Our inspection group looks after research reactors and their fuel pools. When a bolt falls in, or a weld needs a close look, people now lean over the water with long poles. We need a small underwater inspection ROV on a tether that one person can carry. It must hover, send live video, light what it sees, and pick dropped bolts and washers off the floor. We build the vehicles ourselves, use them in our own experiments and repair them on site. Bystanders' fingers must be kept from the propellers.

Our workshop turns, mills, welds, bends and prints. Ordinary suppliers cast, mould, forge, stamp, cut sheet, coat and populate circuit boards.

| Need | Target or limit |
|---|---|
| Number | 20 a year |
| Size without tether, in any position | 600 long, 280 wide, 330 mm high |
| Dry mass | 9 kg at most |
| Depth | 20 m, IP68, proof test at 1.5 times |
| Water | pure or borated, to 50 °C, gamma radiation |
| Supply | existing 48 V console, 520 W at most |
| Existing tether | 30 m, 9 mm, aramid braid, two 2.5 mm² cores, two signal pairs |
| Thrust | 15 N ahead, 8 N up, 5 N down |
| View | from 70° down to 40° up |
| Grasp | objects to 45 mm, 30 N, shut within 5 s |
| Payload in water | 0.4 kg lifted; 0.1 kg carried within 15° of level |
| Lift by hook / by tether | 150 N / 200 N |
| Set down on its grasping end | 80 N |

**Design reasoning**

Twenty metres of water is 2 bar, so the proof test is 3 bar. That is mild for metal, but every joint must stay tight in borated water. A 0.4 kg find weighs 4 N. The power limit is tighter: whatever I drive must share 520 W, less the loss in 30 m of cable.

**Three thrusters from 520 W**

Two thrusters beside the hull give surge and yaw, and a third gives heave. A fourth, also vertical, would hold the nose up under a payload. I limit each driver to 5.3 A at 24 V and allow 2 A for everything else. Three thrusters and the rest then take 17.9 A, or 430 W. With four it would be 23.2 A, or 557 W, which is over the limit before any losses. I keep three and accept the pitching.

The heave thruster stands in a tunnel through the hull. Two ducts of the tunnel's 71 mm beside a 145 mm hull would make 287 mm, too wide. The side thrusters are 47 mm across and sit 192 mm apart.

Each motor gives 0.1 N m at 7,500 rpm, about 79 W. Pushing 10 N through a 42 mm propeller needs ideally 20 W, so 10 N is plausible with real blades behind a guard with 13 mm gaps. Such gaps admit a fingertip, so the guards have closer bars. I estimate that these raise the head to be pumped from 1.6 to 2 times that of the jet, which at equal power leaves 10 × (1.6 / 2)^(2/3) = 8.6 N a side. The heave propeller is 61 mm across and turns slower. A rotating shaft seal would wear and leak into the motor, so the torque crosses a closed PPS cup by magnets. The coupling holds 0.45 N m against the motor's 0.14 N m peak. The wet shaft runs in two open ceramic bearings, which the water cools and rinses through holes in the cup.

**Keeping the air spaces dry**

The hull is a 145 mm tube of 6061-T6. Screws need thick metal, but a 10 mm wall throughout would add well over a kilogram. I leave rings where brackets are screwed on and thin the bays between them to 1.5 mm. Hoop stress there is 0.3 × 72.5 / 1.5 = 14.5 MPa, and bays this short buckle only far above 3 bar. The tunnel is welded in by its thick ends before the hull is anodised.

Both end caps seal with two radial O-rings. The front plate is 4 mm thick over 122 mm, and as a simply supported disc sees 1.24 × 0.3 × 61² / 4² = 87 MPa, and at most twice that at its holes, against about 275 MPa yield. The rear cap is a hollow cone. Its air moves the buoyancy aft, and its 12 mm end carries heat to the water.

At twenty a year, castings would need patterns and still need machining on every seal face. So the round pieces are turned and the brackets milled. Skids, weights and links are laser-cut, and the lifting bail is bent from 5.5 mm stainless rod. The twisted propeller blades are printed in nylon powder, which needs no tool for either hand.

**Looking down and up**

A camera behind a fixed dome would leave the lamps pointing elsewhere, and a clear plastic dome browns under gamma. I tilt a sealed pod instead, with a flat non-browning window and two lamps of its own. It hangs between two cheeks on the front plate, 60 mm ahead of it. The pod's rear corner swings on a radius of 53 mm, so it clears.

The tilt motor sits in the hull and drives a 40:1 worm. Its lead angle is 4.3°, so it holds without a brake. At 140 rpm the pod turns at 21° a second. The pod should weigh about 0.65 kg; even 50 mm off balance it needs only 0.32 N m. A tolerance ring under the wheel slips at 2 N m and spares the teeth a knock. Pod wires leave through the hollow port trunnion and stay inside.

Two larger lamps sit high on the hull in air-filled tubes. Each displaces about half a litre, which helps to keep the vehicle upright.

**Picking things off the floor**

The gripper lies under the hull, dipped 5°. Equal 36 mm cranks and links keep its jaws parallel. They swing 45° and open 2 × 36 × (sin 48° − sin 3°) = 50 mm. A motor turns a bronze nut on an M6 rod. The stroke is 9.2 mm, or 3.9 s at 140 rpm. I expect 250 N in the rod, which gives 250 × 11.1 / (2 × 36) = 38.5 N at each jaw. Holding 4 N at a friction of 0.2 takes 10 N. The thread holds without power, and disc springs let the jaws shut softly, so the motor can undo them again.

Being set down on a jaw is the hard case: 80 N acts 161 mm ahead of the front clamp. One clamp would take that 12.9 N m alone. A second one, 32 mm behind, turns it into about 400 N there and 480 N at the front.

**Power, heat and leads**

The tether's cores have 60 × 0.0175 / 2.5 = 0.42 Ω. At 10.4 A about 44 V arrive, and a bought 500 W converter makes 24 V from them. Live video and commands take a signal pair each. The converter's tray is 5 mm of pure aluminium, bent up and screwed to the rear cap. I expect the converter 20 K above the water; a thermistor cuts back thrust at 85 °C.

Side thruster wires enter the hull through short tubes that float on O-rings, so they carry no load. The other outside leads plug into the rear cap. Inner leads have loops that let the cap come back 130 mm. In the tether post a crimped sleeve pulls on a shoulder, and the plug carries nothing.

Assembly starts from the welded hull. The heave thruster goes in from below, then camera head, gripper, side thrusters, lamps and skids follow. The rear cap, which carries the power, driver and control boards, then closes the hull, and bail and tether come last. For service its four leads are unplugged, the vent is opened, the cap's six screws are taken out, and two M3 screws jack it off.

**Check against the brief**

- Size: met. About 508 mm long with the camera level and 532 mm at its longest, as the pod lamps swing forward; 242 mm wide; 287 mm high.
- Mass: met by estimate. It displaces about 8 litres and must hover, so it should weigh about 8 kg; to be weighed.
- Depth: hull and front plate are sound at 3 bar by the sums above; the whole vehicle is to be tested.
- Water and radiation: the PPS cups are chosen for boric acid and gamma, and at 50 °C the converter should run near 70 °C. The circuit boards, nylon propellers and polyurethane plugs are ordinary and have no dose rating, and the lamps' borosilicate glass may brown; to be tested, for which I still need your pools' dose rate.
- Supply: met by the sums. In ordinary running the thrusters take about 4 A each. With every driver at its limit of 5.3 A the converter draws 430 / 0.95 = 452 W, and through a tether warmed to 50 °C that takes 48 × 10.5 = 504 W. Limits of 5.5 A would bring it to about 523 W, just over. That is close, so the draw at the console is to be measured as the limits are set.
- Thrust: 17 N ahead, 10 N up and 6 N down expected; to be tested, ahead with the guards fitted, as their bars leave only 2 N to spare. The tunnel still needs a closer grille; if that costs as much as the guards' bars, 8.6 N up and 5.2 N down remain, so heave isn't shown until it is tested with that grille.
- View: the tilt is met, 80° down to 50° up, but steeper than about 55° down the gripper stands in the middle of the picture. It lies about 108 mm below the tilt axis, so at 70° the line of sight crosses it 108 / tan 70° = 39 mm ahead of that axis, between the jaws. The pilot must open them for a steep look, which clears at least 47 mm; to be tried. While they hold a find, 55° to 70° down is still missed; for that the pod must stand further ahead of the gripper.
- Grasp: 45 mm is met, as the jaws stand 47 mm apart when the crosshead touches its rubber buffer, and 50 mm with the buffer squeezed. 3.9 s is met; 38.5 N is to be tested.
- Payload: 10 N of heave thrust lifts 0.4 kg, but the jaws are 250 mm ahead of the centre of mass and the nose drops 30 to 35°. The camera can tilt up to compensate. With 0.1 kg I expect 10 to 12° in a hover, but a full climb can take it past 15°. The controller can't weigh a find, so it needs a carrying mode, which the pilot switches on with that load; this isn't in the program yet. It is to limit heave to a third, for 12 + 6 / 3 = 14° and a slower climb. One degree to spare is too little on estimates, so the centres of mass and buoyancy must first be worked out from weighed parts. Both to be tested. Heavy finds go straight up or come in by the tether.
- Hook: the bail should see about 110 MPa at its feet under 150 N, against about 205 MPa yield; to be proof-loaded.
- Tether: to be proof-loaded. The sleeve holds 1 kN, and its shoulder sees about 8 MPa at 200 N. But the vehicle then hangs by its stern, so the pull comes aslant and also bends the post and its socket. That puts up to 200 × 0.09 = 18 N m on the socket's M16 thread and seal, to be worked out with its maker before release.
- Set-down on a jaw: the clamps share it as above; the linkage's 3 mm pins and 2 mm plates are still to be worked out, then tested.
- Fingers: met at the side thrusters by size, but still missed at the tunnel's top. Five bars across each guard's mouth leave gaps of 5.9 mm, and the water enters through 18 slots 5.8 mm wide. Both lie at least 10 mm from the blades, and a fingertip wedges before it gets that far; gaps of 13 mm would let it through. A grille covers the tunnel's top. Its gaps are wider, 8.5 mm, with the blades 12 mm below its upper face, and ISO 13857 asks 80 mm behind such slots. Before release it needs gaps under 6 mm too, for which 10 mm is enough, at some cost in heave thrust; it above all is to be tried with a test finger. The tunnel's lower mouth is met: the gap round the heave can is 11.5 mm, which asks 100 mm, and the blades are over 120 mm away. The controller also arms the thrusters only under water, but a hand steadying the vehicle in the pool has only the bars to save it.

Two more compromises remain. The clamps hold the gripper so low that the closed jaws stand 1 mm above the floor; 3 mm higher, every thin washer would need about 2° of nose-down. A washer thinner than 1 mm still needs about 0.5°, to be tried. And with heave 11 mm aft of the centre of mass, a full climb drops the nose about 6°. Stern and skid weights set the final trim in a pool.

design.py (build123d, millimetres) builds the pieces and their assembly, and ends with product, the parts list, where each made piece names the folder of its shop programs. Its other words: bodies: what moves as one, the first standing still; joins: how the copies of a body hold; joints: a tree, each at 0 in the pose drawn; loops: pins that close a linkage; couples: gears, screws, belts and cables; cables: drawn only; order: each copy with the way it comes from, and how far; show: about six seconds of the product at work; yearly: how many are made in a year; spec: the ratings, loads, sizes and flows of such a product; drives: what moves each axis; tools: tool points with their payload. Part 1 of 4:

FILE: design.py
"""Small tethered observation ROV for reactor and fuel pools. Forward is -y, port is +x; y = 0 is the face of the front plate."""
from functools import cache
from math import acos, asin, cos, degrees, pi, radians, sin, sqrt, tan

from build123d import *


# Threads and seals
PITCH = {2: 0.4, 2.5: 0.45, 3: 0.5, 4: 0.7, 5: 0.8, 6: 1}
CLEAR = {2: 2.4, 2.5: 2.9, 3: 3.4, 4: 4.5, 5: 5.5}
FINE = 0.75  # pitch of all screwed caps and rings
SPIGOT, SPIGOT_SEAL, SPIGOT_LAND, SPIGOT_THREAD, SOCKET_BORE = 14, 1.5, 5, (7, 12.5), 6.5  # screwed cap joint, from its shoulder; the O-ring stops short of the thread
SPIGOT_HOLLOW, LEAD_IN = 4.5, 0.5  # a spigot's bore under its thread, and the chamfer where an O-ring enters a small bore
CORD, GROOVE, FACE_GROOVE = 1.5, 2.15, 1.15  # O-ring cord, groove width, depth of a face groove
PORT, PORT_PITCH = 10, 1  # penetrators, lead sockets, vent plug and depth sensor: M10 x 1
LEAD_LOCK, LEAD_MOUTH, LEAD_PLUG, LEAD_BOOT = 12, 13, 26, (18, 22)  # a lead's socket and angled plug: thread of the locking sleeve, their heights, and the boot's reach and height

# Hull
HULL_D, HULL_L, HULL_WALL, HULL_RING, HULL_LAND = 145, 285, 1.5, 125, 128  # wall and bores
CAP_T, CAP_WEB, CAP_BORE, CAP_SPIGOT = 5, 4, 122, 13
CAP_CORD, CAP_GROOVE, CAP_SEALS = 2, 2.65, (2, 6.8)  # two radial O-rings in each cap
CAP_PCD, CAP_SCREWS = 136, 6
CAP_JACKS = 150  # angle of two opposed M3 threads in each cap: screws in them push it off its O-rings
HULL_BAYS = ((16, 31.5), (41, 65.5), (72.5, 129), (152, 232.5))  # thin wall between the rings that take screws
HULL_AFT_LAND = 245
HULL_TAP = 6.6  # blind M4 holes in the rings
MIDSHIP = 137  # middle of skids, bail and tunnel
TUNNEL_D, TUNNEL_BORE, TUNNEL_TOP, TUNNEL_PROUD = 71, 64, 74, 2
TUNNEL_COLLAR = 74  # it rests on the hull's crown, and so sets the tunnel's height for welding
TUNNEL_WAIST = (66.5, 59)  # diameter and half length; the thick ends take the welds, so that no seam steps by more than 3 : 1
WEB_T, WEB_HUB, WEB_HOLE, WEB_SPOKE = 4, 41, 25, 2.5  # the web that carries the heave thruster
GRILLE_H, GRILLE_WALL, GRILLE_BAR, GRILLE_PITCH, GRILLE_BOSS = 9, 1.6, (2, 5), 10.5, 5  # keeps the tether from the heave propeller; against fingers its gaps must still come under 6
POST_Y, POST_SEAT, POST_THREAD, PORT_SEAT = 257, 71.4, 16, 26  # the socket's hexagon turns in its seat
POST_FOOT, POST_D, POST_NECK, POST_STEM, POST_TOP, POST_NUT, TETHER_D = 90, 21, 110, 14, 157, 18, 9
POST_FLATS = (19, 101)  # for a spanner: across, and where they start
GROMMET_NECK, ANCHOR_BORE, ANCHOR_TOP = 11, 11.5, 132  # a sleeve crimped on the tether's aramid braid pulls on a shoulder in the post, and spares the plug
BAIL_D, BAIL_HALF, BAIL_KNEE, BAIL_PEAK, BAIL_R = 5.5, 92, 88, 122, 9
BAIL_SEAT, BAIL_FOOT_T, BAIL_FOOT_W, BAIL_SCREW = 72.2, 3, 11, 10
STERN_L, STERN_ROOT, STERN_D, STERN_WALL, STERN_END = 60, 124, 108, 2.5, 12  # the rear cap is a hollow cone: its air draws the centre of buoyancy toward the tunnel, its thick end cools the tray
REAR_PORTS, PLUG_TURNS = ((-35, 23), (35, 23), (-12, 23), (12, 23), (0, 42)), (-120, -60, 90, 90)  # x and z: two lamps, heave thruster, gripper, vent; and where the plugs point
LEAD, CLIP_Y, CLIP_ANGLE, CLIP_EYE, CLIP_T = 4, 239, -78, (-10, 3.2), 2.6  # outside leads, and the two P-clips that hold them under the hull
STERN_TOP, STERN_T, STERN_PLATES, STERN_SCREWS, STERN_TAP = -24, 4, 4, (24, -34), 7.1  # trim plates low on the rear cap balance the camera head

# Skids
SKID_ANGLE, SKID_T, SKID_IN, SKID_OUT = 48, 8, 88, 163  # in and out: distance from the hull's axis
SKID_HALF, SKID_SOLE, SKID_NOSE, SKID_NOSE_R = 203, 130, 131, 24
SKID_EDGE = 0.5  # chamfer round outline, windows and eyes on both faces, where hand and tether meet them
SKID_WINDOW, SKID_WINDOW_AT, SKID_EYE, SKID_EYE_AT = (130, 44, 18), (77, 127), 32, (175, 114)
LUG_AT, LUG_T, LUG_BOLT, LUG_SCREWS = 99.5, 14, 96, ((1, 77.5), (11, 76.2))
WEIGHT_AT, WEIGHT_SIZE, WEIGHT_ROW, WEIGHT_PITCH, WEIGHT_HOLES = 83, (42, 54, 3), 155, 30, (116, 138)
BALLAST_T = 8  # a plate behind the port trim weight balances the tilt drive

# Upper lamps
LAMP_ANGLE, LAMP_R, LAMP_FRONT, LAMP_L = 30, 100, -40, 258
LAMP_D, LAMP_BORE, LAMP_THREAD, LAMP_CAP_T = 52, 50, 50, 4
LAMP_CAP_PINS = (34, 3, 2.8)  # holes for a pin spanner: circle, diameter, depth
LAMP_LAND = (48, 24)  # bore and length of the thicker wall under the clamp
CLAMP_Y, CLAMP_T, CLAMP_D, CLAMP_SCREWS = 69, 16, 56, ((49, 92), (60, 77.5))  # angle and seat of each screw
CLAMP_BORE, CLAMP_EAR, CLAMP_SLIT = LAMP_D + 0.1, (96.5, 5.5), (83, 0.8)  # the ear's top and side, the slit's place and width: its outer edge shuts as a stop while it stays open at the bore, so the band grips and the screw takes its full 2 N m
# head: diameter, length, front chamfer, spigot thread, ring thread, ring recess, ring length, glass, O-ring, aperture, LED floor
BIG_HEAD = dict(d=60, long=18, edge=2, spigot=LAMP_THREAD, ring=46, recess=2, ring_l=7, glass=4, seal=38, mouth=35.5, floor=26, ring_bore=38, led=24, lead=4.2)
SMALL_HEAD = dict(d=36, long=21, edge=1.5, spigot=31, ring=28, recess=1.5, ring_l=5, glass=3, seal=20.5, mouth=18.5, floor=20, ring_bore=21, led=18, lead=3.5)
LED_T, LED_FLOOR, RING_SLOT = 1.6, 3, (2.6, 0.8)
GLASS_LEDGE, GLASS_FLOAT = 3, 0.1  # a glass floats on its O-ring until the water seats it
BEZEL_EDGE = 0.3  # chamfer at the mouth of each ring's thread, and on both rims of the camera's nose

# Thrusters; lengths run aft from the shoulder between can and body
THRUSTER_ANGLE, THRUSTER_R, THRUSTER_Y, HEAVE_Z = -10, 97.5, 128, -2
CAN_D, CAN_THREAD, CAN_NOSE, SHORT_CAN, CAN_END = 41, 39, 133, 73, 5
CAN_BORE, CAN_BAY, NOSE_STEPS = 38, (39, -26, -122), ((34, 8), (28, 12.5))  # drilled hole, thinned wall, steps in the round nose
BODY_D, BODY_L, BODY_BORE, HEAVE_HOLLOW, MOTOR_FACE, MOTOR_WALL = 47, 28, 28, 33, -22, 3  # inside
MOTOR_D, MOTOR_L, MOTOR_PCD, MOTOR_SHAFT = 28, 40, 19, 13
ROTOR_D, ROTOR_SET, MAGNET_FROM, MAGNET_L = 27, -15.3, -5.5, 18  # 2 mm of steel round the magnet keep its field out of the aluminium
TAIL_FLANGE, TAIL_END, TAIL_PCD, TAIL_SEALS, TAIL_BEARINGS = 4, 52, 34, (17, 21.5), (16, 44)
FLUSH_D, FLUSH_AT = 4, 39.5  # holes through cup and spacer, by which the wet bearings are cooled and rinsed
PROP_FROM, PROP_TO, PROP_PIN, PROP_HUB, SHAFT_END = 53.5, 67, 55, 15, 73.5
JOURNAL = 6.004  # k5 for the bearings 696
SIDE_PROP = dict(d=42, pitch=42, chords=(9, 14, 20, 17), blades=69.5, end=75)  # its blades run in the closed ring of the guard
HEAVE_PROP = dict(d=61, pitch=28, chords=(9, 14, 16, 12), blades=61, end=PROP_TO)
GUARD_D, GUARD_BORE, GUARD_FROM, GUARD_TO, GUARD_SCREW, GUARD_SCREWS = BODY_D, 43.5, 17, 87, 22.5, (120, 180, 240)
GUARD_WINDOWS, GUARD_WINDOW, GUARD_WINDOW_AT = 18, (22, 5.8, 2.6), 45  # no gap in the guard is over 6 wide or within 10 of the blades, so a fingertip can't reach them
GUARD_BAR, GUARD_BARS, GUARD_TAP = (1.6, 3), (5, 7.5), 5.1  # bars across the guard's mouth: width and depth, number and pitch
FEED_AT, FEED_D, FEED_DEEP, FEED_BORE, FEED_LEAD, FEED_SEAL = 8.5, 12, 5.5, 7, 1.5, 2.9  # the sealed wire way into the hull
WIRE_R, WIRE_HOLE, WIRE_ANGLES, WIRE_ROOM = 16.25, 2.5, (-12, 0, 12), 10  # a hole for each of a motor's cores, and the room where they turn
BRACKET_Y, BRACKET_OUT, BRACKET_TOP, BRACKET_FOOT, COLLAR_D, COLLAR_RISE = (100, 153), 102, 20, -2, 45, 35  # the bracket's collar goes round the can
BRACKET_SCREWS, BRACKET_SCREW_Z, BRACKET_SEAT, BRACKET_POCKET = (132.5, 147.5), 12, 78.5, (87, 114, 24, 14)
BODY_BOLT, BODY_BOLT_SEAT, BODY_TAP = 12, 19, 6.7  # the screw that keeps a thruster in its collar

# Camera tilt; cheek sizes run outward from the middle plane
TILT_Y, TILT_Z, TILT_RANGE = -60, -5, (-50, 80)
CHEEK_R, CHEEK_BOSS, CHEEK_STEP, CHEEK_IN, CHEEK_OUT, CHEEK_FOOT = 32, 28, 36, 40, 53, 10
COVER_OUT, COVER_FLAT, COVER_RIM, COVER_SEAT, COVER_PCR, COVER_POCKET = 59, 22, 1, 54.5, 28.5, 56.5
COVER_SCREWS = [(COVER_PCR, 0), *((x, s * COVER_PCR) for x in (0, -28, -55) for s in (1, -1))]
CAVITY_FLOOR, CAVITY_HALF, CAVITY_FRONT, COVER_SEAL_R = 38.5, 22.5, 11, 24.8
CHEEK_SCREWS, CHEEK_DOWELS, BASE_SEAL = (35.5, 45), ((35, -21), (34.5, 7.5)), (55, 19.5, 40.5)  # two dowels line up the worm's bush with its bearings
POD_FLAT, TRUNNION_FLANGE, TRUNNION_PCD, TRUNNION_D, TILT_BEARING, TRUNNION_SEALS = 24, 3.5, 22.5, 12, 34.5, (28.8, 31.6)
LINER_D, LINER_FLANGE, LINER_SEAL = 17, (20, 1), 30.4  # a stainless liner in each cheek, in which the trunnion's O-rings turn
MODULE, WHEEL_TEETH, WORM_D, WORM_X, WHEEL_W, WHEEL_HUB = 0.6, 40, 8, 43.5, 6, 50.6  # 40 : 1, self-locking
CLUTCH_FROM, CLUTCH_W, CLUTCH_SEAT = 42.6, 6, 10.5  # tolerance ring under the wheel: it slips at 2 N m and spares the teeth a knock
WORM_Z = (MODULE * WHEEL_TEETH + WORM_D) / 2
WORM_LEAD, WORM_HALF, WORM_BEARING, WORM_PIN = pi * MODULE, 7, 3, 2.95
DRIVE_STACK, DRIVE_SET, MOTOR_PLATE_T, MOTOR_EARS = 16, 8.5, 5, 15  # two bearings and a collar before each gear motor
GEAR_PILOT, GEAR_SCREW_SEAT = (12.1, 2.1), (4.2, 2.4)  # recesses for a gearbox's pilot and its screws, whose heads lie 0.4 under the bearing
GEAR_D, GEAR_BOX, GEAR_CAN, GEAR_SHAFT, GEAR_PCD = 22, 21.7, 32, 14, 17  # planetary gear motor 22 mm with three stages, for tilt and gripper

# Camera pod; lengths run forward from the tilt axis
POD_D, POD_THREAD, POD_BACK, POD_FRONT, POD_WEB, POD_WEB_BORE, POD_TOP, POD_CAP_T = 68, 65, -39, 45, 18, 34, 26, 3
NOSE_TIP, NOSE_D = 68, 37
NOSE_PINS, POD_CAP_HEX = (33.6, 2, 3), (17, 4)  # holes for a pin spanner in the nose, and a hexagon on the cap
NOSE_WINDOW = dict(ring=30, recess=1.5, ring_l=3.5, glass=4, seal=22, mouth=20, ring_bore=23)
CAMERA_HOLES, POD_WINDOW = 28, 18.5
POD_LAMP_X, POD_LAMP_UP, POD_LAMP_FRONT, BARREL_D, BARREL_STUB = 19, 48.5, 76, 33, 12
SADDLE_BACK, SADDLE_T, SADDLE_WING, SADDLE_SCREW, SADDLE_SEAT, SADDLE_WIRE = -4, 16, 29, 6.5, 37, 14.5
SADDLE_WAY, SADDLE_SEAL = 5, 7  # the wire way of each pod lamp, and its O-ring

# Gripper; lengths run forward from the face of its flange
GRIP_Y, GRIP_Z, GRIP_DIP = 13, -103, 5  # so low that the closed jaws stand 1 mm above the floor
GRIP_FLANGE, GRIP_FLANGE_T, GRIP_NECK, GRIP_NECK_L = 34, 6, 22, 22
GRIP_TUBE, GRIP_THREAD, GRIP_END, ROD_D, ROD_BORE, ROD_SEALS, ROD_PIN = 28, 26, -96, 6, 9.5, (10.5, 13), 29  # inside
ROD_THREAD, ROD_NECK, NUT_NOSE, NUT_D = (-8.5, -0.5), 9.2, -14, 9  # the neck is longer than the stroke, so the thread never enters the seals' bore
GLAND_D, GLAND_FLOOR, GLAND_NOSE, GLAND_SEAL = 12, 20, 9, 16.5  # a plastic liner in the head, in which the rod and its O-rings slide
DISC, DISCS, DISC_PRELOAD = (18, 9.2, 0.7, 1.2), 4, 0.2  # disc springs before the nut's bearings, 400 N a mm: outside, inside, thickness and free height
DRIVE_FLOAT, PLATE_FLATS, PLATE_FORK = 1, 16, 3.5  # nut and gear motor slide against them; a fork on the head keeps the motor's plate from turning
YOKE_T, YOKE_HALF, YOKE_END, YOKE_WINDOW = 14, 20, 60, (25, 52, 8)
BUFFER, BUFFER_STEM, PIN_SLOT = (9, 4), 4, 13.8  # the crosshead ends its stroke on a buffer, before the pins reach the ends of its slot
CRANK_PIVOT, LINK_PIVOT, LINK_L, LINK_SHUT, CRANK_ARM, JAW_SWING = (40, 16), (56, 7), 36, 3, 12, 45
LINK_W, LINK_T, LINK_PIN, LINK_PLAY = 7, 2, 3, 0.1
BUSH_D, BUSH_L = 4.5, 6  # each pin turns in two plastic bushes
PIN_END, PIN_HEAD = 2.4, (3.8, 0.7)  # the pins are shouldered, and riveted over the links
JAW_ELBOW, JAW_TIP, JAW_PAD = (91, 22.5), 145, 15
MOUNT_Y, MOUNT_T, MOUNT_HALF, MOUNT_SCREWS, MOUNT_SEAT, MOUNT_PINCH = 37, 14, 17.5, (-107, -73), 77.5, -19
MOUNT_STATIONS = (MOUNT_Y, CLAMP_Y)  # a second clamp shares the blow when the vehicle is set down on its jaws

# Electronics
TRAY_T, TRAY_Z, TRAY_FRONT, TRAY_HALF, TRAY_TOP = 5, -12, 176, 45, 16  # its whole width is bent up, and pasted to the rear cap's end: 0.6 K/W from converter to water
TRAY_END, TRAY_SCREWS, TRAY_SCREW_Z, TRAY_TAP = HULL_L + STERN_L - STERN_END, (-33, -11, 11, 33), 8, 8.1
TRAY_WINDOW, TRAY_WINDOW_Y, LUG_THICK = (56, 50, 6), 211, 0.8  # the heat sensor's lug lies under a screw of the converter
BOARD_SIZE, BOARD_T, BOARD_Y, BOARD_HOLES, DRIVER_GAP, CONTROL_GAP = (84, 80), 1.6, 219, (76, 72), 5, 20
POST_HOLE, PLUG_DEPTH = 4.2, 3
# side-entry sockets: the edge that each faces (x, y) and its place along that edge
DRIVER_SOCKETS = {"supply": (-1, 0, 22), "link": (-1, 0, -14), "gripper": (1, 0, 10), "starboard lamp": (0, 1, -28), "port lamp": (0, 1, 28), "tilt": (0, -1, -26),
                  "port pod lamp": (0, -1, 12), "starboard pod lamp": (0, -1, 26)}
CONTROL_SOCKETS = {"link": (-1, 0, -14), "heave": (1, 0, -26), "starboard": (1, 0, -15), "port": (1, 0, -4), "tether": (1, 0, 20), "depth": (-1, 0, 20), "leak": (0, 1, 26),
                   "heat": (0, 1, -25), "angle": (0, -1, -26), "camera": (0, -1, 25)}
BRICK_Y, BRICK_SIZE, BRICK_HOLES, BRICK_PINS = 303, (58, 37, 13), (47.2, 26.2), (50.8, 7.62)  # the converter has the holes and pins of a quarter brick
ESC_Y, ESC_SIZE, ESC_PITCH, ESC_HOLES, ESC_SOCKET = 262, (21, 34, 8), 23, 26, (12, 6, 5)
POWER_SIZE, POWER_Y = (84, 62), 293  # the converter's board hangs under it, face down
POWER_SOCKETS = {"tether": (0, -1, -33), "port": (0, -1, -16), "heave": (0, -1, 0), "starboard": (0, -1, 16), "supply": (0, -1, 33)}
PROBE = (20, 10, 2)  # the leak probe lies in the bottom of the rear cap's spigot

HULL_R = HULL_D / 2
HULL_Z = SKID_OUT * sin(radians(SKID_ANGLE)) + (SKID_T / 2 - SKID_EDGE) * cos(radians(SKID_ANGLE))  # the skids stand on the floor
SIDES = (-1, 1)  # starboard, port
DOWN, UP = (Align.CENTER, Align.CENTER, Align.MAX), (Align.CENTER, Align.CENTER, Align.MIN)
AFT, FORWARD = Rot(-90, 0, 0), Rot(90, 0, 0)  # turn a piece's z aft or forward
FLIP = Rot(180, 0, 0)


def polar(r, angle):
    return r * cos(radians(angle)), r * sin(radians(angle))


def frame(origin, x, z):
    return Location(Plane(origin, x_dir=x, z_dir=z))


def on_hull(angle, r, y, side=1):
    """A place on the hull with z pointing outward; the angle rises from the beam on that side."""
    return Pos(0, y, 0) * Rot(0, side * (90 - angle), 0) * Pos(0, 0, r)


def on_round(angle, r, z):
    """A place on a round piece about z, with its own z pointing outward."""
    return Rot(0, 0, angle) * Pos(r, 0, z) * Rot(0, 90, 0)


def circle_of(d, count, z=0, start=0):
    return [Pos(*polar(d / 2, start + 360 * k / count), z) for k in range(count)]


def section(points, about="z"):
    """Half section of a turned piece from (diameter, length) corners; a third number chamfers that corner."""
    corners = []
    for before, (d, z, *cut), after in zip(points[-1:] + points, points, points[1:] + points[:1]):
        here = Vector(d / 2, z)
        corners += [here + (Vector(p[0] / 2, p[1]) - here).normalized() * cut[0] for p in (before, after)] if cut else [here]
    with BuildSketch(Plane.XZ if about == "z" else Plane.XY) as sketch:
        Polygon(*corners, align=None)
    return sketch.sketch


def spigot(thread, shoulder, way, long=SPIGOT):
    """Corners of a cap's spigot from its shoulder: seal land with an O-ring groove, relief, thread, pilot."""
    land, pilot, (start, end) = thread + 0.3, thread - 0.9, SPIGOT_THREAD
    corners = [(land, 0), *groove(land, cap_seal(thread), SPIGOT_SEAL, GROOVE), (land, SPIGOT_LAND), (thread - 1.4, SPIGOT_LAND), (thread - 1.4, start),
               (thread, start), (thread, end - 0.45), (pilot, end), (pilot, long, 0.5)]
    return [(d, shoulder + way * s, *cut) for d, s, *cut in corners]


def socket(thread, mouth, way):
    """Corners of the mouth that takes a spigot: lead-in, seal bore, thread, then the bore at the thread's core size."""
    corners = [(thread + 1.1, 0), (thread + 0.4, 1), (thread + 0.4, SOCKET_BORE), (thread, SOCKET_BORE), (thread, SPIGOT), (core(thread), SPIGOT)]
    return [(d, mouth + way * s) for d, s in corners]


def ring_socket(window, mouth, way):
    """Corners of the thread that takes a glass's pressure ring, from the inside outward."""
    d, end = window["ring"], mouth + way * ring_thread(window)
    return [(core(d), end), (d, end), (d, mouth, BEZEL_EDGE)]


def cap_seal(thread):
    """Bore of a screwed cap's O-ring."""
    return thread - 2


def core(thread):
    return thread - 0.8


def groove(outside, bottom, start, width):
    return [(outside, start), (bottom, start), (bottom, start + width), (outside, start + width)]


def drilled(d, deep):
    Cylinder(d / 2, deep, align=DOWN, mode=Mode.SUBTRACT)


def tapped(d, deep, pitch=None):
    """A blind tapped hole, with room for the tap's lead under it."""
    pitch = pitch or PITCH[d]
    drilled(d, deep)
    drilled(round(d - pitch + 0.01, 1), deep + 1.5 * pitch + 0.2)


def countersunk(d, head, deep):
    drilled(CLEAR[d], deep)
    Cone(CLEAR[d] / 2, head / 2, (head - CLEAR[d]) / 2, align=DOWN, mode=Mode.SUBTRACT)


def led_in(d, by=LEAD_IN):
    """The chamfer at the mouth of a bore that an O-ring enters."""
    Cone(d / 2, d / 2 + by, by, align=DOWN, mode=Mode.SUBTRACT)


def face_groove(seal, z):
    """Sketch of the groove for a face O-ring of that bore."""
    with BuildSketch(Plane.XY.offset(z)) as ring:
        Circle((seal + CORD + 2.1) / 2)
        Circle((seal + CORD - 2.1) / 2, mode=Mode.SUBTRACT)
    return ring.sketch


def inside_corners(sketch):
    """The corners of a sketch that a milling cutter leaves round."""
    face = sketch.faces()[0]
    return [v for v in sketch.vertices() if sum(face.is_inside(Vector(v) + Vector(*polar(0.2, a))) for a in range(4, 360, 15)) > 13]


# Hull

def hull_screw_places():
    """Where brackets are screwed to the hull, z outward."""
    places = [on_hull(angle, HULL_R, CLAMP_Y, s) for s in SIDES for angle, _ in CLAMP_SCREWS]
    places += [on_hull(angle, HULL_R, y) for y in MOUNT_STATIONS for angle in MOUNT_SCREWS]
    places += [on_hull(90, BAIL_SEAT, MIDSHIP + s * (BAIL_HALF + BAIL_SCREW)) for s in SIDES]
    places += [Pos(0, 0, BRACKET_SCREW_Z) * on_hull(0, HULL_R - 0.6, y, s) for s in SIDES for y in BRACKET_SCREWS]
    return places + clip_places() + [lug * Pos(sqrt(HULL_R ** 2 - max(n - 2, 0) ** 2), n) * Rot(0, 90, 0) for lug in lug_places() for n, _ in LUG_SCREWS]


def clip_places():
    """Their eyes lie outward from the keel line."""
    return [on_hull(CLIP_ANGLE, HULL_R, CLIP_Y, s) * Rot(0, 0, 90 - 90 * s) for s in SIDES]


def lug_places():
    c, s = polar(1, SKID_ANGLE)
    return [frame((0, MIDSHIP + end * LUG_AT, 0), (side * c, 0, -s), (0, -side, 0)) for side in SIDES for end in SIDES]


def make_hull():
    front, back, thin = CAP_T, HULL_L - CAP_T, HULL_D - 2 * HULL_WALL
    inside = [(HULL_LAND + 2, front), (HULL_LAND, front + 1.7), (HULL_LAND, HULL_BAYS[0][0])]
    for k, (start, end) in enumerate(HULL_BAYS):
        inside += [(HULL_RING, start)] * (k > 0) + [(thin, start), (thin, end), (HULL_RING, end)]
    inside += [(HULL_RING, HULL_AFT_LAND), (HULL_LAND, HULL_AFT_LAND), (HULL_LAND, back - 1.7), (HULL_LAND + 2, back)]
    with BuildPart() as hull:
        revolve(section([*inside, (HULL_D, back, 0.3), (HULL_D, front, 0.3)], "y"), Axis.Y)
        with Locations((0, MIDSHIP, 0)):
            Cylinder(TUNNEL_D / 2 + 0.1, 2 * HULL_D, mode=Mode.SUBTRACT)
        with BuildSketch(Plane.XY.offset(BAIL_SEAT)):
            with Locations(*((0, MIDSHIP + s * (BAIL_HALF + BAIL_SCREW / 2)) for s in SIDES)):
                Rectangle(2 * BAIL_FOOT_W, BAIL_SCREW + BAIL_FOOT_W + 1)
        extrude(amount=2, mode=Mode.SUBTRACT)  # flats for the bail's feet
        for angle, thread in ((90, POST_THREAD), (-90, PORT)):  # tether above, depth sensor below
            with Locations(on_hull(angle, POST_SEAT, POST_Y)):
                Cylinder(PORT_SEAT / 2, 3, align=UP, mode=Mode.SUBTRACT)
                drilled(thread, 12)
        with Locations(*hull_screw_places()):
            tapped(4, HULL_TAP)
        with Locations(*(on_hull(THRUSTER_ANGLE, HULL_R, THRUSTER_Y + FEED_AT, s) for s in SIDES)):
            drilled(FEED_D, FEED_DEEP)
            led_in(FEED_D, FEED_LEAD)
            drilled(FEED_BORE, 12)
        with Locations(*(Pos(0, y, 0) * way * p for y, way in ((front, FORWARD), (back, AFT)) for p in circle_of(CAP_PCD, CAP_SCREWS))):
            tapped(3, 8)
    return hull.part


def tunnel_windows():
    with BuildSketch() as windows:
        Circle(TUNNEL_BORE / 2 - 0.1)
        Circle(WEB_HUB / 2, mode=Mode.SUBTRACT)
        for angle in (45, 135):
            Rectangle(TUNNEL_D, WEB_SPOKE, rotation=angle, mode=Mode.SUBTRACT)
        fillet(windows.vertices(), 4.2)
    return windows.sketch


def grille_screws(d):
    return [on_round(angle, d / 2, TUNNEL_TOP - GRILLE_H / 2) for angle in (0, 180)]


def make_grille():
    d = TUNNEL_BORE - 0.3
    with BuildPart() as grille:
        with BuildSketch(Plane.XY.offset(TUNNEL_TOP)):
            Circle(d / 2)
            Circle(d / 2 - GRILLE_WALL, mode=Mode.SUBTRACT)
            with GridLocations(d - GRILLE_BOSS, 0, 2, 1):
                Rectangle(GRILLE_BOSS, GRILLE_PITCH + GRILLE_BAR[0])
            Circle(d / 2, mode=Mode.INTERSECT)
        extrude(amount=-GRILLE_H)
        with BuildSketch(Plane.XY.offset(TUNNEL_TOP)):
            with GridLocations(0, GRILLE_PITCH, 1, 6):
                Rectangle(d, GRILLE_BAR[0])
            Circle(d / 2, mode=Mode.INTERSECT)
        extrude(amount=-GRILLE_BAR[1])
        with Locations(*grille_screws(d)):
            drilled(4, GRILLE_BOSS)  # for heat-set inserts
    return grille.part


def make_tunnel():
    web, bottom, (waist, half) = HEAVE_Z + BODY_L + TAIL_FLANGE, -HULL_R - TUNNEL_PROUD, TUNNEL_WAIST
    with BuildPart() as tunnel:
        revolve(section([(TUNNEL_D, bottom), *groove(TUNNEL_D, waist, -half, 2 * half), (TUNNEL_D, HULL_R), (TUNNEL_COLLAR, HULL_R), (TUNNEL_COLLAR, TUNNEL_TOP, 0.4),
                         (TUNNEL_BORE, TUNNEL_TOP, 1), (TUNNEL_BORE, web + WEB_T), (WEB_HOLE, web + WEB_T), (WEB_HOLE, web), (TUNNEL_BORE, web), (TUNNEL_BORE, bottom)]), Axis.Z)
        extrude(Pos(0, 0, web) * tunnel_windows(), amount=WEB_T, mode=Mode.SUBTRACT)
        for start, d in ((45, CLEAR[3]), (135, 6.2)):  # two screws hold the thruster; the heads of its other two stand in the larger holes
            with Locations(*circle_of(TAIL_PCD, 2, web + WEB_T, start)):
                drilled(d, WEB_T)
        with Locations(*grille_screws(TUNNEL_D)):
            drilled(CLEAR[3], 5)
        with BuildSketch(Plane.XZ):
            with Locations((0, bottom)):
                Rectangle(2 * TUNNEL_D, HULL_R)
            Circle(HULL_R + TUNNEL_PROUD - 0.2, mode=Mode.SUBTRACT)
            Rectangle(TUNNEL_D + 4, 2 * HULL_D, mode=Mode.INTERSECT)
        extrude(amount=TUNNEL_D, both=True, mode=Mode.SUBTRACT)  # the lower mouth follows the hull
    return tunnel.part


def cap_spigot(long):
    """Corners of a hull cap from the middle of its outer face to the end of its spigot."""
    land, bottom = HULL_LAND - 0.1, HULL_LAND - 1.5 * CAP_CORD
    return [(0, 0), (HULL_D, 0, 0.5), (HULL_D, CAP_T, 0.3), (land, CAP_T), *(p for at in CAP_SEALS for p in groove(land, bottom, CAP_T + at, CAP_GROOVE)), (land, long, 0.8)]


def jack_places():
    return [FORWARD * p for p in circle_of(CAP_PCD, 2, 0, CAP_JACKS)]


def make_front_plate():
    back, worm = WORM_BEARING + DRIVE_STACK, (-WORM_X, TILT_Z + WORM_Z)
    with BuildPart() as plate:
        revolve(section([*cap_spigot(back), (0, back)], "y"), Axis.Y)
        with BuildSketch(Plane.XZ.offset(-back)) as pocket:  # leaves the boss of the tilt drive
            Circle(CAP_BORE / 2)
            with Locations((worm[0] - 11, worm[1])):
                SlotOverall(60, 23, mode=Mode.SUBTRACT)
            fillet(pocket.vertices().sort_by(Axis.X)[:2], 5.5)
        extrude(amount=back - CAP_WEB, mode=Mode.SUBTRACT)
        with Locations(Pos(worm[0], back, worm[1]) * AFT):
            drilled(19, DRIVE_STACK)  # two bearings 6800
            drilled(15.5, DRIVE_STACK + 0.5)
            drilled(10.4, back)
            with GridLocations(2 * MOTOR_EARS, 0, 2, 1):
                tapped(2.5, 6)
        with Locations(*(FORWARD * p for p in circle_of(CAP_PCD, CAP_SCREWS))):
            countersunk(3, 6.7, CAP_T)
        with Locations(*jack_places()):
            drilled(3, CAP_T)
        for s in SIDES:  # under the cheeks
            holes = [(x, 0, 4.3) for x in CHEEK_SCREWS] + [(*at, 2.98) for at in CHEEK_DOWELS] + [(WORM_X, -WORM_Z, 7.5)] + [(WORM_X, WORM_Z, 9.6)] * (s > 0)
            for x, up, d in holes:
                with Locations(Pos(s * x, 0, TILT_Z - s * up) * FORWARD):
                    drilled(d, back)
    return plate.part


def make_stern_weight():
    with BuildPart() as weight:
        with BuildSketch() as outline:
            Circle(STERN_D / 2 - 1.5)
            with Locations((0, STERN_TOP)):
                Rectangle(STERN_D, STERN_D, align=(Align.CENTER, Align.MAX), mode=Mode.INTERSECT)
            fillet([v for v in outline.vertices() if v.X], 3)
            with Locations(*((s * STERN_SCREWS[0], STERN_SCREWS[1]) for s in SIDES)):
                Circle(CLEAR[4] / 2, mode=Mode.SUBTRACT)
        extrude(amount=STERN_T)
    return weight.part


STERN_FACE = FORWARD * Pos(0, 0, STERN_L)  # the rear cap's end, z outward


def stern_screw_places():
    return [STERN_FACE * Pos(s * STERN_SCREWS[0], STERN_SCREWS[1]) for s in SIDES]


def rear_port_places():
    return [STERN_FACE * Pos(-x, z) for x, z in REAR_PORTS]


def tray_screw_places():
    return [Pos(x, STERN_END - STERN_L, TRAY_SCREW_Z) * AFT for x in TRAY_SCREWS]


def make_rear_cap():  # its flange's outer face is y = 0, and it is fitted facing aft
    long, floor = CAP_T + CAP_SPIGOT, STERN_END - STERN_L
    mouth, narrow = STERN_ROOT - 2 * STERN_WALL, STERN_D + (STERN_ROOT - STERN_D) * STERN_END / STERN_L - 2 * STERN_WALL
    with BuildPart() as cap:
        revolve(section([(0, -STERN_L), (STERN_D, -STERN_L, 1), (STERN_ROOT, 0), *cap_spigot(long)[1:], (CAP_BORE, long), (CAP_BORE, CAP_T), (mouth, 0), (narrow, floor), (0, floor)], "y"), Axis.Y)
        with Locations(*stern_screw_places()):
            tapped(4, STERN_TAP)
        with Locations(*tray_screw_places()):
            tapped(4, TRAY_TAP)
        with Locations(*(FORWARD * p for p in circle_of(CAP_PCD, CAP_SCREWS))):
            countersunk(3, 6.7, CAP_T)
        with Locations(*jack_places()):
            drilled(3, CAP_T)
        with Locations(*rear_port_places()):
            drilled(PORT, STERN_END)
    return cap.part


def make_tether_post():  # z from the hull's axis
    with BuildPart() as post:
        revolve(section([(POST_D, POST_FOOT, 0.5), (POST_D, POST_NECK), (POST_STEM, POST_NECK + 6), (POST_STEM, POST_TOP, 0.6),
                         (TETHER_D + 0.5, POST_TOP), (TETHER_D + 0.5, ANCHOR_TOP), (ANCHOR_BORE, ANCHOR_TOP), (ANCHOR_BORE, POST_NECK - 2),
                         (17, POST_NECK - 2), (17, POST_FOOT + 10), (18, POST_FOOT + 10), (18, POST_FOOT)]), Axis.Z)
        with Locations(*circle_of(POST_FLATS[0] + 2, 2, POST_FLATS[1])):
            Box(2, POST_D, POST_D, align=UP, mode=Mode.SUBTRACT)
    return post.part


def make_tether_nut():  # z from the top of the post
    with BuildPart() as nut:
        revolve(section([(POST_NUT + 3, -7, 1.6), (POST_NUT + 3, 6, 1.6), (GROMMET_NECK, 6, 0.4), (GROMMET_NECK, 4), (13, 4), (13, 1), (14, 1), (14, -7)]), Axis.Z)
        with BuildSketch():
            RegularPolygon(POST_NUT / 2, 6, major_radius=False)
        extrude(amount=7, both=True, mode=Mode.INTERSECT)
    return nut.part


def bail_corners():
    return [(-BAIL_HALF, BAIL_SEAT + 0.5), (-BAIL_HALF, BAIL_KNEE), (0, BAIL_PEAK), (BAIL_HALF, BAIL_KNEE), (BAIL_HALF, BAIL_SEAT + 0.5)]


def make_bail():
    with BuildPart() as bail:
        with BuildLine(Plane.YZ):
            FilletPolyline(*bail_corners(), radius=BAIL_R)
        with BuildSketch(Plane((0, *bail_corners()[0]))):
            Circle(BAIL_D / 2)
        sweep()
    return bail.part


def make_bail_foot():
    with BuildPart() as foot:
        with BuildSketch():
            SlotCenterToCenter(BAIL_SCREW, BAIL_FOOT_W, rotation=90)
            for y, d in ((-BAIL_SCREW / 2, BAIL_D + 0.1), (BAIL_SCREW / 2, CLEAR[4])):
                with Locations((0, y)):
                    Circle(d / 2, mode=Mode.SUBTRACT)
        extrude(amount=BAIL_FOOT_T)
    return foot.part


# Skids; x along the hull from midship, y outward from its axis

def make_skid():
    with BuildPart() as skid:
        with BuildSketch() as outline:
            half = [(SKID_HALF, SKID_IN), (SKID_HALF, SKID_NOSE), (SKID_SOLE, SKID_OUT)]
            Polygon(*half, *((-x, y) for x, y in reversed(half)), align=None)
            fillet(outline.vertices(), SKID_NOSE_R)
            with Locations(*((s * SKID_WINDOW_AT[0], SKID_WINDOW_AT[1]) for s in SIDES)):
                RectangleRounded(*SKID_WINDOW, mode=Mode.SUBTRACT)
            with Locations(*((s * SKID_EYE_AT[0], SKID_EYE_AT[1]) for s in SIDES)):
                Circle(SKID_EYE / 2, mode=Mode.SUBTRACT)
        extrude(amount=SKID_T / 2, both=True)
        chamfer(skid.faces().filter_by(Axis.Z).edges(), SKID_EDGE)
        with Locations(*((s * LUG_AT, LUG_BOLT, SKID_T / 2) for s in SIDES)):
            drilled(5, SKID_T)
        with Locations(*((s * WEIGHT_AT + k * WEIGHT_PITCH / 2, WEIGHT_ROW, SKID_T / 2) for s in SIDES for k in SIDES)):
            drilled(4, SKID_T)  # the weight goes fore or aft
    return skid.part


def make_skid_lug():  # x outward from the hull's axis, y across the skid
    (centre, sunk), (ear, seat) = LUG_SCREWS
    with BuildPart() as lug:
        with BuildSketch():
            Polygon((60, -10), (LUG_BOLT + 7, -10), (LUG_BOLT + 7, -SKID_T / 2), (SKID_IN, -SKID_T / 2), (SKID_IN, 6.5), (seat, 6.5), (seat, ear + 4.5), (60, ear + 4.5), align=None)
            Circle(HULL_R, mode=Mode.SUBTRACT)
        extrude(amount=LUG_T / 2, both=True)
        with Locations(*(Pos(SKID_IN, n) * Rot(0, 90, 0) for n in (centre, ear))):
            drilled(CLEAR[4], 20)
        with Locations(Pos(SKID_IN, centre) * Rot(0, 90, 0)):
            drilled(7.6, SKID_IN - sunk)
        with Locations(Pos(LUG_BOLT, -10) * FORWARD):
            drilled(CLEAR[5], 6)
    return lug.part


def make_trim_weight():
    with BuildPart() as weight:
        with BuildSketch():
            with Locations((0, WEIGHT_ROW + 5 - WEIGHT_SIZE[1] / 2)):
                RectangleRounded(*WEIGHT_SIZE[:2], 3)
            with Locations(*((s * WEIGHT_PITCH / 2, WEIGHT_ROW) for s in SIDES)):
                Circle(CLEAR[4] / 2, mode=Mode.SUBTRACT)
            with Locations(*((0, y) for y in WEIGHT_HOLES)):
                SlotOverall(18, CLEAR[4], mode=Mode.SUBTRACT)  # ballast is screwed on here
        extrude(amount=WEIGHT_SIZE[2])
    return weight.part


def make_ballast_plate():  # z from the back of the trim weight
    with BuildPart() as plate:
        with BuildSketch():
            with Locations((0, sum(WEIGHT_HOLES) / 2)):
                RectangleRounded(WEIGHT_SIZE[0], WEIGHT_SIZE[0], 3)
        extrude(amount=-BALLAST_T)
        with Locations(*((0, y) for y in WEIGHT_HOLES)):
            drilled(4, BALLAST_T)
    return plate.part


# Lamps; z runs aft from the front face

def glass_back(window):
    return window["recess"] + window["ring_l"] + window["glass"]


def glass_seat(window):
    return glass_back(window) + GLASS_FLOAT


def ring_thread(window):
    return window["recess"] + window["ring_l"] + 0.5


def lamp_head(head):
    seat, end, back, hollow = glass_seat(head), head["long"] + SPIGOT, head["floor"] + LED_FLOOR, head["spigot"] - SPIGOT_HOLLOW
    with BuildPart() as part:
        revolve(section([(head["d"], 0, head["edge"]), (head["d"], head["long"], 0.5), *spigot(head["spigot"], head["long"], 1), (hollow, end), (hollow, back), (0, back),
                         (0, head["floor"]), (head["mouth"], head["floor"]), (head["mouth"], seat), (core(head["ring"]), seat), *ring_socket(head, 0, 1)]), Axis.Z)
        with Locations((0, 0, head["floor"] - 0.5)):
            drilled(hollow, head["floor"] - 0.5 - seat - GLASS_LEDGE)  # hollow round the reflector
        extrude(face_groove(head["seal"], seat), amount=FACE_GROOVE, mode=Mode.SUBTRACT)
        with Locations(*circle_of(head["led"] - 4.4, 2, back)):
            drilled(2, LED_FLOOR)  # the LED board's screws
        with Locations((0, head["led"] / 2 - 2.5, back)):
            drilled(head["lead"], LED_FLOOR)  # its wires
    return part.part


def pressure_ring(window):
    d, bore, long = window["ring"], window["ring_bore"], window["ring_l"]
    step = [(bore + 4, 0), (bore + 4, long / 2), (bore, long / 2)] if long > 4 else [(bore, 0, 0.5)]
    with BuildPart() as ring:
        revolve(section([(d, 0, 0.4), *step, (bore, long), (d, long, 0.4)]), Axis.Z)
        Box(d, *RING_SLOT, align=UP, mode=Mode.SUBTRACT)  # for a ring spanner
    return ring.part


def make_lamp_head():
    return lamp_head(BIG_HEAD)


def make_pod_lamp_head():
    return lamp_head(SMALL_HEAD)


def make_lamp_ring():
    return pressure_ring(BIG_HEAD)


def make_pod_lamp_ring():
    return pressure_ring(SMALL_HEAD)


def make_window_ring():
    return pressure_ring(NOSE_WINDOW)


def make_lamp_tube():  # air-filled: it is also a float
    front, back = BIG_HEAD["long"], LAMP_L - LAMP_CAP_T
    land, (bore, long) = core(LAMP_THREAD), LAMP_LAND
    with BuildPart() as tube:
        revolve(section([(LAMP_D, front), *socket(LAMP_THREAD, front, 1), (land, front + SPIGOT + 1), (LAMP_BORE, front + SPIGOT + 1),
                         *groove(LAMP_BORE, bore, CLAMP_Y - LAMP_FRONT - long / 2, long),
                         (LAMP_BORE, back - SPIGOT - 1), (land, back - SPIGOT - 1), *socket(LAMP_THREAD, back, -1)[::-1], (LAMP_D, back)]), Axis.Z)
    return tube.part


def make_lamp_cap():  # z from its shoulder
    with BuildPart() as cap:
        revolve(section([(PORT, LAMP_CAP_T), (LAMP_D, LAMP_CAP_T, 2), (LAMP_D, 0), *spigot(LAMP_THREAD, 0, -1), (LAMP_THREAD - SPIGOT_HOLLOW, -SPIGOT), (LAMP_THREAD - SPIGOT_HOLLOW, -1), (PORT, -1)]), Axis.Z)
        with Locations(*circle_of(LAMP_CAP_PINS[0], 2, LAMP_CAP_T)):
            drilled(*LAMP_CAP_PINS[1:])
    return cap.part


def make_lamp_clamp():  # x outward and y upward from the hull's axis
    (pinch, tab), (foot, ear) = CLAMP_SCREWS
    with BuildPart() as clamp:
        with BuildSketch() as outline:
            with Locations(polar(LAMP_R, LAMP_ANGLE)):
                Circle(CLAMP_D / 2)
            for angle, top, below, above in ((pinch, CLAMP_EAR[0], 25, CLAMP_EAR[1]), (foot, ear, 14, 5), (LAMP_ANGLE, HULL_R + 8, 13, 13)):
                with Locations(Rot(0, 0, angle) * Pos(top, -below)):
                    Rectangle(30, below + above, align=(Align.MAX, Align.MIN))
            Circle(HULL_R, mode=Mode.SUBTRACT)
            fillet(inside_corners(outline.sketch_local), 3.2)
            with Locations(polar(LAMP_R, LAMP_ANGLE)):
                Circle(CLAMP_BORE / 2, mode=Mode.SUBTRACT)
            with Locations(Rot(0, 0, pinch) * Pos(CLAMP_SLIT[0], 0)):
                Rectangle(CLAMP_SLIT[1], 26, mode=Mode.SUBTRACT)  # the slit that the long screw draws shut
        extrude(amount=CLAMP_T / 2, both=True)
        with Locations(*(on_round(angle, seat, 0) for angle, seat in CLAMP_SCREWS)):
            drilled(CLEAR[4], 24)
        with Locations(on_round(pinch, tab, 0)):
            Cylinder(3.8, 10, align=UP, mode=Mode.SUBTRACT)
    return clamp.part


# Thrusters; z runs toward the propeller, x toward the hull

def make_thruster_can():
    land, (bay, start, end) = core(CAN_THREAD), CAN_BAY
    with BuildPart() as can:
        with BuildSketch(Plane.XZ):
            with BuildLine():
                Polyline((CAN_D / 2, -CAN_NOSE), (CAN_D / 2, 0), (0, 0), (0, -CAN_NOSE - CAN_D / 2))
                CenterArc((0, -CAN_NOSE), CAN_D / 2, -90, 90)
            make_face()
        revolve(axis=Axis.Z)
        revolve(section([(0, 0), *socket(CAN_THREAD, 0, -1), (land, start), (bay, start), (bay, end), (CAN_BORE, end), (CAN_BORE, -CAN_NOSE), (0, -CAN_NOSE)]), Axis.Z, mode=Mode.SUBTRACT)
        with Locations((0, 0, -CAN_NOSE)):
            for d, deep in NOSE_STEPS:
                drilled(d, deep)
    return can.part


def make_heave_can():
    floor = CAN_END - SHORT_CAN
    with BuildPart() as can:
        revolve(section([(CAN_D, 0), *socket(CAN_THREAD, 0, -1), (core(CAN_THREAD), floor), (PORT, floor), (PORT, -SHORT_CAN), (CAN_D, -SHORT_CAN, 2)]), Axis.Z)
    return can.part


WIRE_ROOM_DEEP, WIRE_HOLE_DEEP = BODY_D / 2 - WIRE_R + WIRE_HOLE / 2 + 0.1, FEED_AT - 1.5 - MOTOR_FACE


def wire_holes():
    return [Pos(*polar(WIRE_R, angle), MOTOR_FACE) * FLIP for angle in WIRE_ANGLES]


def thruster_body(outside, side_mounted):
    floor = MOTOR_FACE + MOTOR_WALL
    with BuildPart() as body:
        revolve(section([*outside, *spigot(CAN_THREAD, 0, -1, -MOTOR_FACE), (10.03, MOTOR_FACE), (10.03, floor), (BODY_BORE, floor), (BODY_BORE, BODY_L, 0.8)]), Axis.Z)
        with Locations(*circle_of(MOTOR_PCD, 3, floor)):
            drilled(CLEAR[2.5], MOTOR_WALL)
        with Locations(*circle_of(TAIL_PCD, 4, BODY_L, 45)):
            tapped(3, 7)
        with Locations(on_round(180, CAN_THREAD / 2, ROTOR_SET)):
            drilled(3.4, 8)  # the key reaches the rotor's set screw here
        if side_mounted:
            with Locations(on_round(0, BODY_D / 2, FEED_AT)):
                drilled(FEED_D, FEED_DEEP)
                led_in(FEED_D, FEED_LEAD)
                drilled(WIRE_ROOM, WIRE_ROOM_DEEP)
            with Locations(*wire_holes()):
                drilled(WIRE_HOLE, WIRE_HOLE_DEEP)
            with Locations(*(on_round(s * (90 + THRUSTER_ANGLE), BODY_D / 2, BODY_BOLT) for s in SIDES)):
                tapped(4, BODY_TAP)  # the upper one is used, on either side
            with Locations(*(on_round(a, GUARD_BORE / 2, GUARD_SCREW) for a in GUARD_SCREWS)):
                tapped(3, GUARD_TAP)
        else:
            with Locations((0, 0, TAIL_BEARINGS[0] - 2)):
                drilled(HEAVE_HOLLOW, TAIL_BEARINGS[0] - 3 - floor)
    return body.part


def make_thruster_body():
    return thruster_body([(GUARD_BORE - 0.1, BODY_L, 0.5), (GUARD_BORE - 0.1, GUARD_FROM), (BODY_D, GUARD_FROM, 0.3), (BODY_D, 0, 0.8)], True)


def make_heave_body():
    return thruster_body([(CAN_D, BODY_L, 0.3), (CAN_D, 0)], False)


def make_drive_rotor():  # carries the outer magnet of the coupling
    hub, disc, end = MOTOR_FACE + MOTOR_WALL + 0.5, MAGNET_FROM - 5.5, MAGNET_FROM + MAGNET_L
    with BuildPart() as rotor:
        revolve(section([(4.02, hub), (11, hub, 0.3), (11, disc), (ROTOR_D, disc, 0.5), (ROTOR_D, end), (23.05, end), (23.05, MAGNET_FROM), (21, MAGNET_FROM), (21, disc + 2.5), (4.02, disc + 2.5)]), Axis.Z)
        with Locations(on_round(180, 5.5, ROTOR_SET)):
            drilled(3, 5.5)
    return rotor.part


def flush_holes(d, count):
    return [on_round(360 * k / count, d / 2, FLUSH_AT) for k in range(count)]


def make_barrier_cup():  # cup, bearing tube and tail cone in one, so that nothing turns through the wall
    land, flange, front, back = BODY_BORE - 0.1, BODY_L + TAIL_FLANGE, *TAIL_BEARINGS
    with BuildPart() as cup:
        revolve(section([(0, MAGNET_FROM - 2.2), (16, MAGNET_FROM - 2.2, 0.5), (16, front - 2), (land, front - 2, 0.8), *(p for at in TAIL_SEALS for p in groove(land, BODY_BORE - 2.5, at, GROOVE)),
                         (land, BODY_L), (CAN_D, BODY_L), (CAN_D, flange, 0.5), (24, flange), (19, TAIL_END), (15, TAIL_END, 0.3), *groove(15, 15.7, back + 5, 1.1)[::-1],
                         (15, front), (13, front), (13, MAGNET_FROM - 0.6), (0, MAGNET_FROM - 0.6)]), Axis.Z)
        with Locations(*circle_of(TAIL_PCD, 4, flange, 45)):
            drilled(CLEAR[3], TAIL_FLANGE)
        with Locations(*flush_holes(24, 4)):
            drilled(FLUSH_D, 6)
    return cup.part


def make_propeller_shaft():
    front, back = TAIL_BEARINGS
    with BuildPart() as shaft:
        revolve(section([(0, MAGNET_FROM), (4.96, MAGNET_FROM, 0.3), (4.96, MAGNET_FROM + MAGNET_L), (JOURNAL, MAGNET_FROM + MAGNET_L, 0.3), (JOURNAL, front + 5), (8, front + 5), (8, back),
                         (JOURNAL, back), (JOURNAL, back + 5), (5.95, back + 5.5), (5.95, PROP_TO - 2, 0.3), (3, PROP_TO - 2), (3, PROP_TO - 0.5), (4, PROP_TO - 0.5), (4, SHAFT_END, 0.5), (0, SHAFT_END)]), Axis.Z)
        with Locations(on_round(0, 3, PROP_PIN)):
            drilled(1.98, 6)
    return shaft.part


def make_bearing_spacer():  # between the outer rings
    front, back = TAIL_BEARINGS
    with BuildPart() as spacer:
        revolve(section([(13, front + 5), (14.9, front + 5, 0.3), (14.9, back, 0.3), (13, back)]), Axis.Z)
        with Locations(*flush_holes(15, 6)):
            drilled(FLUSH_D, 2)
    return spacer.part

def propeller(hand, d, pitch, chords, blades, end):  # three twisted blades; hand 1 is right-handed
    stations = (4, 10, d * 0.36, d / 2 + 0.5)
    with BuildPart() as blade:
        for r, chord, thick in zip(stations, chords, (3, 2.8, 2.2, 1.8)):
            slope = degrees(acos(2 * pi * r / sqrt((2 * pi * r) ** 2 + pitch ** 2)))
            with BuildSketch(Plane.YZ.offset(r)):
                with Locations((0, blades)):
                    Ellipse(chord / 2, thick / 2, rotation=hand * slope)
        loft()
        Cylinder(d / 2, 2 * PROP_TO, align=UP, mode=Mode.INTERSECT)
    with BuildPart() as prop:
        revolve(section([(0, PROP_FROM), (PROP_HUB, PROP_FROM, 0.5), (PROP_HUB, end, 0.5), (0, end)]), Axis.Z)
        with PolarLocations(0, 3):
            add(blade.part)
        with Locations((0, 0, PROP_TO)):
            Cylinder(5.75, 10, align=UP, mode=Mode.SUBTRACT)  # room for the nut and its socket
            drilled(4.4, 2)
        with Locations((0, 0, PROP_TO - 1.5)):
            drilled(6.2, PROP_TO - PROP_FROM)
        with Locations((0, 0, PROP_PIN + 1)):
            Box(10.6, 2.2, 4, align=DOWN, mode=Mode.SUBTRACT)  # slot for the drive pin
    return prop.part


def make_starboard_propeller():
    return propeller(1, **SIDE_PROP)


def make_port_propeller():
    return propeller(-1, **SIDE_PROP)


def make_heave_propeller():
    return propeller(1, **HEAVE_PROP)


def guard_window_angles():
    return [360 * (k + 0.5) / GUARD_WINDOWS for k in range(GUARD_WINDOWS)]


def make_guard():
    (wide, deep), (count, pitch) = GUARD_BAR, GUARD_BARS
    with BuildPart() as guard:
        revolve(section([(GUARD_BORE, GUARD_FROM, 0.3), (GUARD_D, GUARD_FROM), (GUARD_D, GUARD_TO, 0.5), (0, GUARD_TO), (0, GUARD_TO - deep), (GUARD_BORE, GUARD_TO - deep)]), Axis.Z)
        with BuildSketch(Plane.XY.offset(GUARD_TO)) as mouth:
            Circle(GUARD_BORE / 2 - 0.1)
            with GridLocations(0, pitch, 1, count):
                Rectangle(GUARD_D, wide, mode=Mode.SUBTRACT)
            fillet(mouth.vertices(), 1.6)
        extrude(amount=-deep, mode=Mode.SUBTRACT)
        with BuildSketch(*(Plane(on_round(angle, GUARD_D / 2, GUARD_WINDOW_AT)) for angle in guard_window_angles())):
            RectangleRounded(*GUARD_WINDOW)
        extrude(amount=-6, mode=Mode.SUBTRACT)
        with Locations(*(on_round(a, GUARD_D / 2, GUARD_SCREW) for a in GUARD_SCREWS)):
            drilled(CLEAR[3], 3)
    return guard.part


def make_feed_tube():  # takes a thruster's wires into the hull; it floats on its two O-rings and carries no load
    half, d = FEED_DEEP + (THRUSTER_R - HULL_R - BODY_D / 2) / 2 - 0.05, FEED_D - 0.2
    with BuildPart() as tube:
        revolve(section([(FEED_BORE, -half, 0.4), (d, -half, 0.3), *(p for at in (-FEED_SEAL - GROOVE, FEED_SEAL) for p in groove(d, FEED_D - 2.5, at, GROOVE)), (d, half, 0.3), (FEED_BORE, half, 0.4)]), Axis.Z)
    return tube.part


def thruster_bracket(side):  # about the hull's axis
    (front, back), (x, z) = BRACKET_Y, polar(THRUSTER_R, THRUSTER_ANGLE)
    block = (60, BRACKET_FOOT), (BRACKET_OUT, BRACKET_FOOT), (BRACKET_OUT, BRACKET_TOP), (60, BRACKET_TOP)
    with BuildPart() as bracket:
        with BuildSketch(Plane.XZ.offset(-back)):  # the saddle on the thruster's body
            Polygon(*block, align=None)
            Circle(HULL_R, mode=Mode.SUBTRACT)
            with Locations((x, z)):
                Circle(BODY_D / 2, mode=Mode.SUBTRACT)
        extrude(amount=back - THRUSTER_Y)
        with BuildSketch(Plane.XZ.offset(-THRUSTER_Y)) as collar:
            Polygon(*block, align=None)
            with Locations(Pos(x, z) * Rot(0, 0, -COLLAR_RISE)):
                Circle(COLLAR_D / 2)
                Rectangle(30, COLLAR_D, align=(Align.MAX, Align.CENTER))
            Circle(HULL_R, mode=Mode.SUBTRACT)
            fillet(inside_corners(collar.sketch_local), 8.2)
            with Locations((x, z)):
                Circle(CAN_D / 2 + 0.03, mode=Mode.SUBTRACT)
        extrude(amount=THRUSTER_Y - front)
        with BuildSketch(Plane.XY.offset(BRACKET_TOP)):
            with Locations(BRACKET_POCKET[:2]):
                RectangleRounded(BRACKET_POCKET[2], BRACKET_POCKET[2], 4.5)
        extrude(amount=-BRACKET_POCKET[3], mode=Mode.SUBTRACT)  # lightening pocket
        with Locations(*(Pos(0, 0, BRACKET_SCREW_Z) * on_hull(0, BRACKET_OUT, y) for y in BRACKET_SCREWS)):
            drilled(7.6, BRACKET_OUT - BRACKET_SEAT)
            drilled(CLEAR[4], 34)
        with Locations((x, THRUSTER_Y + BODY_BOLT, BRACKET_TOP)):
            drilled(7.6, BRACKET_TOP - BODY_BOLT_SEAT)
            drilled(CLEAR[4], 16)
        if side < 0:
            mirror(about=Plane.YZ, mode=Mode.REPLACE)
    return bracket.part


def make_port_bracket():
    return thruster_bracket(1)


def make_starboard_bracket():
    return thruster_bracket(-1)


# Cheeks; origin on the tilt axis, x forward, z outward

def d_shape(r, back, corner=0):
    """A cheek's outline: round about the tilt axis, straight back from it."""
    with BuildSketch() as shape:
        with BuildLine():
            Polyline((0, r), (back, r), (back, -r), (0, -r))
            CenterArc((0, 0), r, -90, 180)
        make_face()
        if corner:
            fillet(shape.vertices().group_by(Axis.X)[0], corner)
    return shape.sketch


def cover_seal(grow=0):
    return d_shape(COVER_SEAL_R + grow, TILT_Y + 5.5 - grow, 4 + grow)


def base_seal(grow=0):
    with BuildSketch() as shape:
        RectangleRounded(BASE_SEAL[0] + 2 * grow, BASE_SEAL[1] + 2 * grow, 4 + grow)
    return shape.sketch


CHEEK_BASE = frame((TILT_Y, 0, 0), (0, -1, 0), (-1, 0, 0))  # on the face that meets the front plate: its y is the cheek's z


def make_cheek():
    inner = TILT_Y + CHEEK_FOOT
    with BuildPart() as cheek:
        extrude(Pos(0, 0, CHEEK_IN) * d_shape(CHEEK_R, TILT_Y), amount=CHEEK_OUT - CHEEK_IN)
        with BuildSketch(Plane.XY.offset(CHEEK_STEP)) as step:
            add(d_shape(CHEEK_R - 6, TILT_Y))
            with Locations((TILT_Y, 0)):
                Rectangle(CHEEK_FOOT, 2 * CHEEK_R, align=(Align.MIN, Align.CENTER))
            fillet(inside_corners(step.sketch_local), 5.2)
        extrude(amount=CHEEK_IN - CHEEK_STEP)
        with Locations((TILT_Y, 0, CHEEK_BOSS)):
            Box(CHEEK_FOOT, 2 * CHEEK_R, CHEEK_IN - CHEEK_BOSS, align=(Align.MIN, Align.CENTER, Align.MIN))  # foot
        with Locations((0, 0, CHEEK_BOSS)):
            Cylinder(13, CHEEK_STEP - CHEEK_BOSS, align=UP)  # seal boss
        with BuildSketch(Plane.XY.offset(CHEEK_OUT)) as cavity:
            add(d_shape(CAVITY_HALF, inner))  # it follows the cover's seal, so the groove keeps its inner wall all round
            with Locations((CAVITY_FRONT, 0)):
                Rectangle(CHEEK_R, 2 * CHEEK_R, align=(Align.MIN, Align.CENTER), mode=Mode.SUBTRACT)
            fillet([v for v in cavity.vertices() if abs(v.X) > 1], 3.2)
            Circle(14)
        extrude(amount=CAVITY_FLOOR - CHEEK_OUT, mode=Mode.SUBTRACT)
        with Locations((0, 0, CAVITY_FLOOR)):
            drilled(21, CAVITY_FLOOR - TILT_BEARING)  # bearing 6801
            drilled(LINER_D, CAVITY_FLOOR - CHEEK_BOSS)
        with Locations(Pos(0, 0, CHEEK_BOSS) * FLIP):
            drilled(LINER_FLANGE[0] + 0.5, LINER_FLANGE[1])
        with Locations(Pos(0, 0, CHEEK_BOSS + LINER_FLANGE[1]) * FLIP):
            led_in(LINER_D)
        extrude(Pos(0, 0, CHEEK_OUT) * (cover_seal(1.05) - cover_seal(-1.05)), amount=-FACE_GROOVE, mode=Mode.SUBTRACT)
        extrude(CHEEK_BASE * Pos(0, BASE_SEAL[2]) * (base_seal(1.05) - base_seal(-1.05)), amount=-FACE_GROOVE, mode=Mode.SUBTRACT)
        with Locations(*((x, y, CHEEK_OUT) for x, y in COVER_SCREWS)):
            tapped(2, 5.5)
        with Locations(*(CHEEK_BASE * Pos(0, z) for z in CHEEK_SCREWS)):
            tapped(4, 7.1)
        for y, z, d, deep in ((WORM_Z, WORM_X, 9.8, CHEEK_FOOT + 3), (WORM_Z, WORM_X, 6, CAVITY_FRONT + 7 - TILT_Y), (-WORM_Z, WORM_X, 7, CHEEK_FOOT + 3), *((y, z, 3.03, 6) for z, y in CHEEK_DOWELS)):
            with Locations(CHEEK_BASE * Pos(-y, z)):
                drilled(d, deep)  # worm, its bush, wires, dowels
    return cheek.part


def make_cheek_liner():  # pressed in from the wet side, so that the water seats it
    d, bore, (flange, thick), end = LINER_D + 0.05, TRUNNION_D + 0.1, LINER_FLANGE, TILT_BEARING - 0.3
    with BuildPart() as liner:
        revolve(section([(bore, CHEEK_BOSS, LEAD_IN), (flange, CHEEK_BOSS), (flange, CHEEK_BOSS + thick), (d, CHEEK_BOSS + thick), *groove(d, LINER_D - 2.5, LINER_SEAL, GROOVE), (d, end, 0.3), (bore, end)]), Axis.Z)
    return liner.part
